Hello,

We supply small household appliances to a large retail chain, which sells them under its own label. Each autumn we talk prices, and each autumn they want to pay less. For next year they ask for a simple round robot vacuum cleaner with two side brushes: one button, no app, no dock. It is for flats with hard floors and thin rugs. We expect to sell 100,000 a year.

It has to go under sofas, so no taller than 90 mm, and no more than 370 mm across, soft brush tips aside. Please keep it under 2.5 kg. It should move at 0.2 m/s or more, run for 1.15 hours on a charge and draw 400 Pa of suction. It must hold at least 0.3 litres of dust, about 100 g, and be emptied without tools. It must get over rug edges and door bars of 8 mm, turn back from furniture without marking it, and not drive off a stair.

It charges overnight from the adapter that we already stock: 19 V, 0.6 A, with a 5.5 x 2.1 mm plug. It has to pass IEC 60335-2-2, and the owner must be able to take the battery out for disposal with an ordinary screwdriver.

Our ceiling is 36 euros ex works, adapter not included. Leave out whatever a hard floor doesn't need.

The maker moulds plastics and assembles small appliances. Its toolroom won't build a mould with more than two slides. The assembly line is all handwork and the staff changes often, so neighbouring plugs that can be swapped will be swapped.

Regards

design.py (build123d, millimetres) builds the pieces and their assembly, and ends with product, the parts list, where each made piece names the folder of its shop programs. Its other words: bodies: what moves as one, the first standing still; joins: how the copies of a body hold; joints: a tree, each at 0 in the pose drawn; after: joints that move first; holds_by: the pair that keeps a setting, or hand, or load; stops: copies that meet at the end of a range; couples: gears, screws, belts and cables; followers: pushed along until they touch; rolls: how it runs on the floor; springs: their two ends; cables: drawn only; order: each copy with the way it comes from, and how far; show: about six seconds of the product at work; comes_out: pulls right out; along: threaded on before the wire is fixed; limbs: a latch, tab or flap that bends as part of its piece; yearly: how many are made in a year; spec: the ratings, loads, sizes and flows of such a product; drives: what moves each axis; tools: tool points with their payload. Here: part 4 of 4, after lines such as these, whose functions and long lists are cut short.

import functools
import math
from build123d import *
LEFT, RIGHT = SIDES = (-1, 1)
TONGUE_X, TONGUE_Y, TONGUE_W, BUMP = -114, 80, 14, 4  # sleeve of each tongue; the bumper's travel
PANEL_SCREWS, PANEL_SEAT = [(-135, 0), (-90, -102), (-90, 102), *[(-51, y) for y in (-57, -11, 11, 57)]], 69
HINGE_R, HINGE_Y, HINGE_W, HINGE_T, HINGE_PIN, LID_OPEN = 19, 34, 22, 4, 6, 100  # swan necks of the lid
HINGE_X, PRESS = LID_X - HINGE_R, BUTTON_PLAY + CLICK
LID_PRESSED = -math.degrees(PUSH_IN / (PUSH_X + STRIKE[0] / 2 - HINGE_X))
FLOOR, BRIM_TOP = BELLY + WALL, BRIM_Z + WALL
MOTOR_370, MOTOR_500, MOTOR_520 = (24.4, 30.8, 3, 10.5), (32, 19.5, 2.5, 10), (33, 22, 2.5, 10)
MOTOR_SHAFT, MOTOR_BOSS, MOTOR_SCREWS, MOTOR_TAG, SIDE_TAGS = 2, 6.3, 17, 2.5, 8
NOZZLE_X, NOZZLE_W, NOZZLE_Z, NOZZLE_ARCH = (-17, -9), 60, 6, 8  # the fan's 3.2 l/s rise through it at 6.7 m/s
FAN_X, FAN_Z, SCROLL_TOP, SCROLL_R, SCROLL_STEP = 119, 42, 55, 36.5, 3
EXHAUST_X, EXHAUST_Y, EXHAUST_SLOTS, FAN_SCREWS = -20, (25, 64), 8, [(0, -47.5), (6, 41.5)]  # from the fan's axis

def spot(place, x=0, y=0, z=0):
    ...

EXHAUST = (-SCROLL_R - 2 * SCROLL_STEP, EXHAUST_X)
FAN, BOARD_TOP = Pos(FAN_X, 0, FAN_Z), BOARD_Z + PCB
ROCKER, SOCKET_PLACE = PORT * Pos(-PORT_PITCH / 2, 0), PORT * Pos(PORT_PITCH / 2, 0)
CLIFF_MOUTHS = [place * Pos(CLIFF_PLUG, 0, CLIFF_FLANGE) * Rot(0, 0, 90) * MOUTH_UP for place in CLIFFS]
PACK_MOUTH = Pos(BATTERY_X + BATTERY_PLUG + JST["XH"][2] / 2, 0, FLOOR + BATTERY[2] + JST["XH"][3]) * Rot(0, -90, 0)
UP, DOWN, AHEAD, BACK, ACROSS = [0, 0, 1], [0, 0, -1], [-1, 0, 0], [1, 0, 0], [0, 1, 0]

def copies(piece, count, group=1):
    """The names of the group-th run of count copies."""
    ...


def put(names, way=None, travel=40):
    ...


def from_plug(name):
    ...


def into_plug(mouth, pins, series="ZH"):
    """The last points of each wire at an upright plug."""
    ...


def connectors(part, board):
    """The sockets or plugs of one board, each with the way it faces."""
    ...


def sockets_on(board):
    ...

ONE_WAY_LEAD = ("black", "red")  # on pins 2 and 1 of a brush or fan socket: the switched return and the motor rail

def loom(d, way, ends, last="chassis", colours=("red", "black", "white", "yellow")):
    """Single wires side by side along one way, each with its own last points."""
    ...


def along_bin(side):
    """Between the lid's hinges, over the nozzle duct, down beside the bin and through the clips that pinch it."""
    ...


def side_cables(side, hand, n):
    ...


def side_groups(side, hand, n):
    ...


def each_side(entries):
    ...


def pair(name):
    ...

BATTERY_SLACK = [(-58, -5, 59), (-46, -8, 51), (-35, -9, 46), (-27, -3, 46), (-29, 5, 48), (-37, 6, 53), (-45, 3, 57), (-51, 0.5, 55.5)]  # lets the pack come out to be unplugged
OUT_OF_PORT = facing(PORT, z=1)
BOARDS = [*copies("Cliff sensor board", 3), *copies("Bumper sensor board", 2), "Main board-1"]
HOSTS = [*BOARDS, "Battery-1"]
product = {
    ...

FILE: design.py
    # Rails: battery 11.1 V, 1.2 A running and 2.9 A at most (the motors start in turn), through fuse F1 and the main switch, which cuts every drive.
    #   5 V, 60 mA from regulator U2, for the controller U1 and the sensors; asleep, with the sensors off, the robot takes 0.3 mA.
    #   Charger U4 with Q6 and L1: 0.29 A, then 12.6 V +-1%. It lives on the 19 V socket alone, so it also wakes a cut-off pack, with the main switch on or off.
    # Wheel motors, 0.25 A and 0.9 stalled: H-bridges of U3, J4 and J5, two wires each with a loop at the pivot. Their plugs are JST ZE, 2 A, and fit no other socket.
    # Brush motors, 0.1 A and 0.35 stalled: Q1 and Q2, shunt R4, J6 and J7. Fan motor, 0.5 A and 2 stalled: Q3, shunt R17, J3. Two wires each.
    #   Red goes to the marked tag of the fan motor and the right brush motor, and to the plain tag of the left one: from above, fan and left brush turn clockwise.
    # Cliff sensors: J8 to J10, four wires each, to analogue inputs. Bumper sensors: J11 and J12, three wires each, to digital inputs.
    # Battery and its thermistor: J1, three wires. Main switch and charge socket: J2, four wires. The start and stop button SW1 sits on the board.
    "cables": [
        *each_side(side_cables),
        *loom(0.9, [*from_plug("front cliff"), (-147, -15, 57)], into_plug(CLIFF_MOUTHS[0], 4)),
        *loom(1.5, [*from_plug("battery"), *BATTERY_SLACK], into_plug(PACK_MOUTH, 3, "XH")),
        *loom(1.4, [*from_plug("fan"), *along_bin(LEFT), (80, -66, 20), (96, -30, 19.5)],
              [[spot(FAN, side * SIDE_TAGS / 2 - back, -MOTOR_520[0] / 2 - out, 1 - MOTOR_520[1]) for back, out in ((4, 10 + 2 * side), (0, MOTOR_TAG - 0.5))] for side in SIDES],
              colours=ONE_WAY_LEAD),
        *loom(1.4, [*from_plug("power"), *along_bin(RIGHT), (74, 76.5, 24), (80, 80, 35)],
              [*[[spot(ROCKER, x, 0, -26), spot(ROCKER, x, 0, -16)] for x in (5, 0)], *[[spot(SOCKET_PLACE, x - 4, -2, -27), spot(SOCKET_PLACE, x, 0, -13)] for x in (2, -2)]]),
    ],
    "order": [
        *each_side(side_groups),
        {"group": "caster", "steps": [put("Caster holder-1"), put("Caster roller-1", DOWN), put("Caster pin-1", ACROSS), put("Caster stem-1", UP), put("Caster ring-1", UP)]},
        {"group": "battery", "steps": [put("Battery-1"), sockets_on("Battery-1")]},
        {"group": "lid", "steps": [put("Lid-1"), put("Lid latch strike-1", DOWN)]},
        {"group": "duct", "steps": [put("Nozzle duct-1"), put("Inlet gasket-1", BACK)]},
        {"group": "nozzle", "steps": [put("Nozzle frame-1"), put("Scraper-1", UP)]},
        {"group": "fan", "steps": [put("Fan scroll-1"), put(["Fan motor-1", "Fan motor shaft-1"], DOWN), put(copies("Fan motor screw", 2), UP), put("Impeller-1", UP),
                                   put("Fan cover-1", UP), put("Fan gasket-1", AHEAD)]},
        {"group": "board", "steps": [put("Main board-1"), put(["Start switch-1", "Start switch plunger-1"], UP), sockets_on("Main board-1")]},
        *[{"group": f"cliff sensor {k + 1}", "steps": [put(f"Cliff sensor housing-{k + 1}"), put(f"Cliff sensor baffle-{k + 1}", UP), put(board, UP), sockets_on(board)]} for k, board in enumerate(BOARDS[:3])],
        {"group": "bumper", "steps": [put("Bumper-1"), put("Bumper strip-1", AHEAD, 160)]},
        {"group": "filter", "steps": [put("Filter frame-1"), put("Pre-filter-1", BACK), put("Filter-1", BACK), put("Filter seal-1", BACK)]},
        {"group": "bin cover", "steps": [put("Bin cover-1"), put("Cover gasket-1", DOWN)]},
        {"group": "bin", "steps": [put("Bin-1"), {"put": ["Inlet flap-1"], "path": [[10, 0, 0], [0, 0, 50]]}, put("@filter", UP, 60), put("@bin cover", UP)]},
        {"group": "button", "steps": [put("Button-1"), put("Light guide-1", DOWN)]},
        {"group": "panel", "steps": [put("Front panel-1"), put("@button", DOWN)]},
        {"group": "port", "steps": [put("Port panel-1"), put(["Main switch-1", "Main switch rocker-1"], OUT_OF_PORT), put("Charge socket-1", OUT_OF_PORT),
                                    put("Socket nut-1", [-v for v in OUT_OF_PORT])]},
        {"group": "top", "steps": [put("Upper shell-1"), put(["Lid latch-1", "Lid latch plunger-1"], UP), put("Button spring-1", UP),
                                   put("@bin", UP, 70),
                                   put("@lid", UP), put("@panel", UP), put(copies("Panel screw", len(PANEL_SCREWS)), DOWN, 60)]},
        put("Chassis-1"),
        put("@caster", DOWN),
        put("@duct", UP, 60), put("@nozzle", DOWN), put(copies("Nozzle screw", 2), DOWN),
        *[put(f"@cliff sensor {k + 1}", UP, 60) for k in range(3)], put(copies("Cliff sensor screw", 3), UP, 60),
        *[put(drive, UP, 70) for drive in pair("brush drive")], put(copies("Brush drive screw", 6), UP, 60),
        put("@fan", UP, 60), put(copies("Fan screw", 2), UP), put("@port", UP),
        *[put(module, UP, 80) for module in pair("wheel module")], put(["Left wheel hood-1", "Right wheel hood-1"], UP), put(copies("Hood screw", 6), UP, 50), put(copies("Wheel spring", 2), UP),
        *[put(sensor, UP, 50) for sensor in pair("bumper sensor")], put(copies("Bumper sensor screw", 2), UP, 50),
        *[put(arm, UP) for arm in pair("bumper arm")], put(copies("Sleeve", 2), UP), put(copies("Sleeve screw", 2), UP),
        put("Battery pad-1", DOWN, 50), put("@battery", DOWN, 50), put("Battery door-1", DOWN), put(copies("Door screw", 2), DOWN),
        put("@board", UP), put(copies("Board screw", 4), UP),
        *[put(plug, way, 7) for board in HOSTS for plug, way in connectors("Plug", board)],
        put("@bumper", UP, 60), put(copies("Sleeve", 2, 2), UP), put(copies("Sleeve screw", 2, 2), UP),
        put("@top", UP, 80), put(copies("Housing screw", 8), DOWN, 70),
        *[put(brush, DOWN) for brush in pair("brush")],
    ],
    "show": [
        {"move": {"button": PRESS}, "seconds": 0.2}, {"light": True, "seconds": 0.2}, {"move": {"button": 0}, "seconds": 0.2},
        {"move": {"roll": 420, "left brush": 1080, "right brush": 1080, "fan": 7200}, "seconds": 1.6, "steady": True},
        {"move": {"roll": 424, "bumper": BUMP, "left brush": 1200, "right brush": 1200, "fan": 8000}, "seconds": 0.2, "steady": True},
        {"move": {"roll": 250, "bumper": 0, "caster swivel": 180, "left brush": 1800, "right brush": 1800, "fan": 12000}, "seconds": 0.9, "steady": True},
        {"move": {"lid": LID_PRESSED}, "seconds": 0.2}, {"move": {"lid": LID_OPEN}, "seconds": 0.9}, {"move": {"bin": 70}, "seconds": 0.7},
        {"move": {"bin": 0}, "seconds": 0.6}, {"move": {"lid": LID_PRESSED}, "seconds": 0.7}, {"move": {"lid": 0}, "seconds": 0.1},
    ],
    "spec": {
        "size": [330, 330, 80], "grams": 2000, "volts": 11.1, "watts": 13, "run_hours": 1.15,
        "flows": [{"of": "air", "bar": 0.004, "in": [sum(NOZZLE_X) / 2, 0, NOZZLE_Z + 3], "out": [FAN_X + sum(EXHAUST) / 2, sum(EXHAUST_Y) / 2, FLOOR + 3], "open": {"inlet flap": 60}}],
    },
}
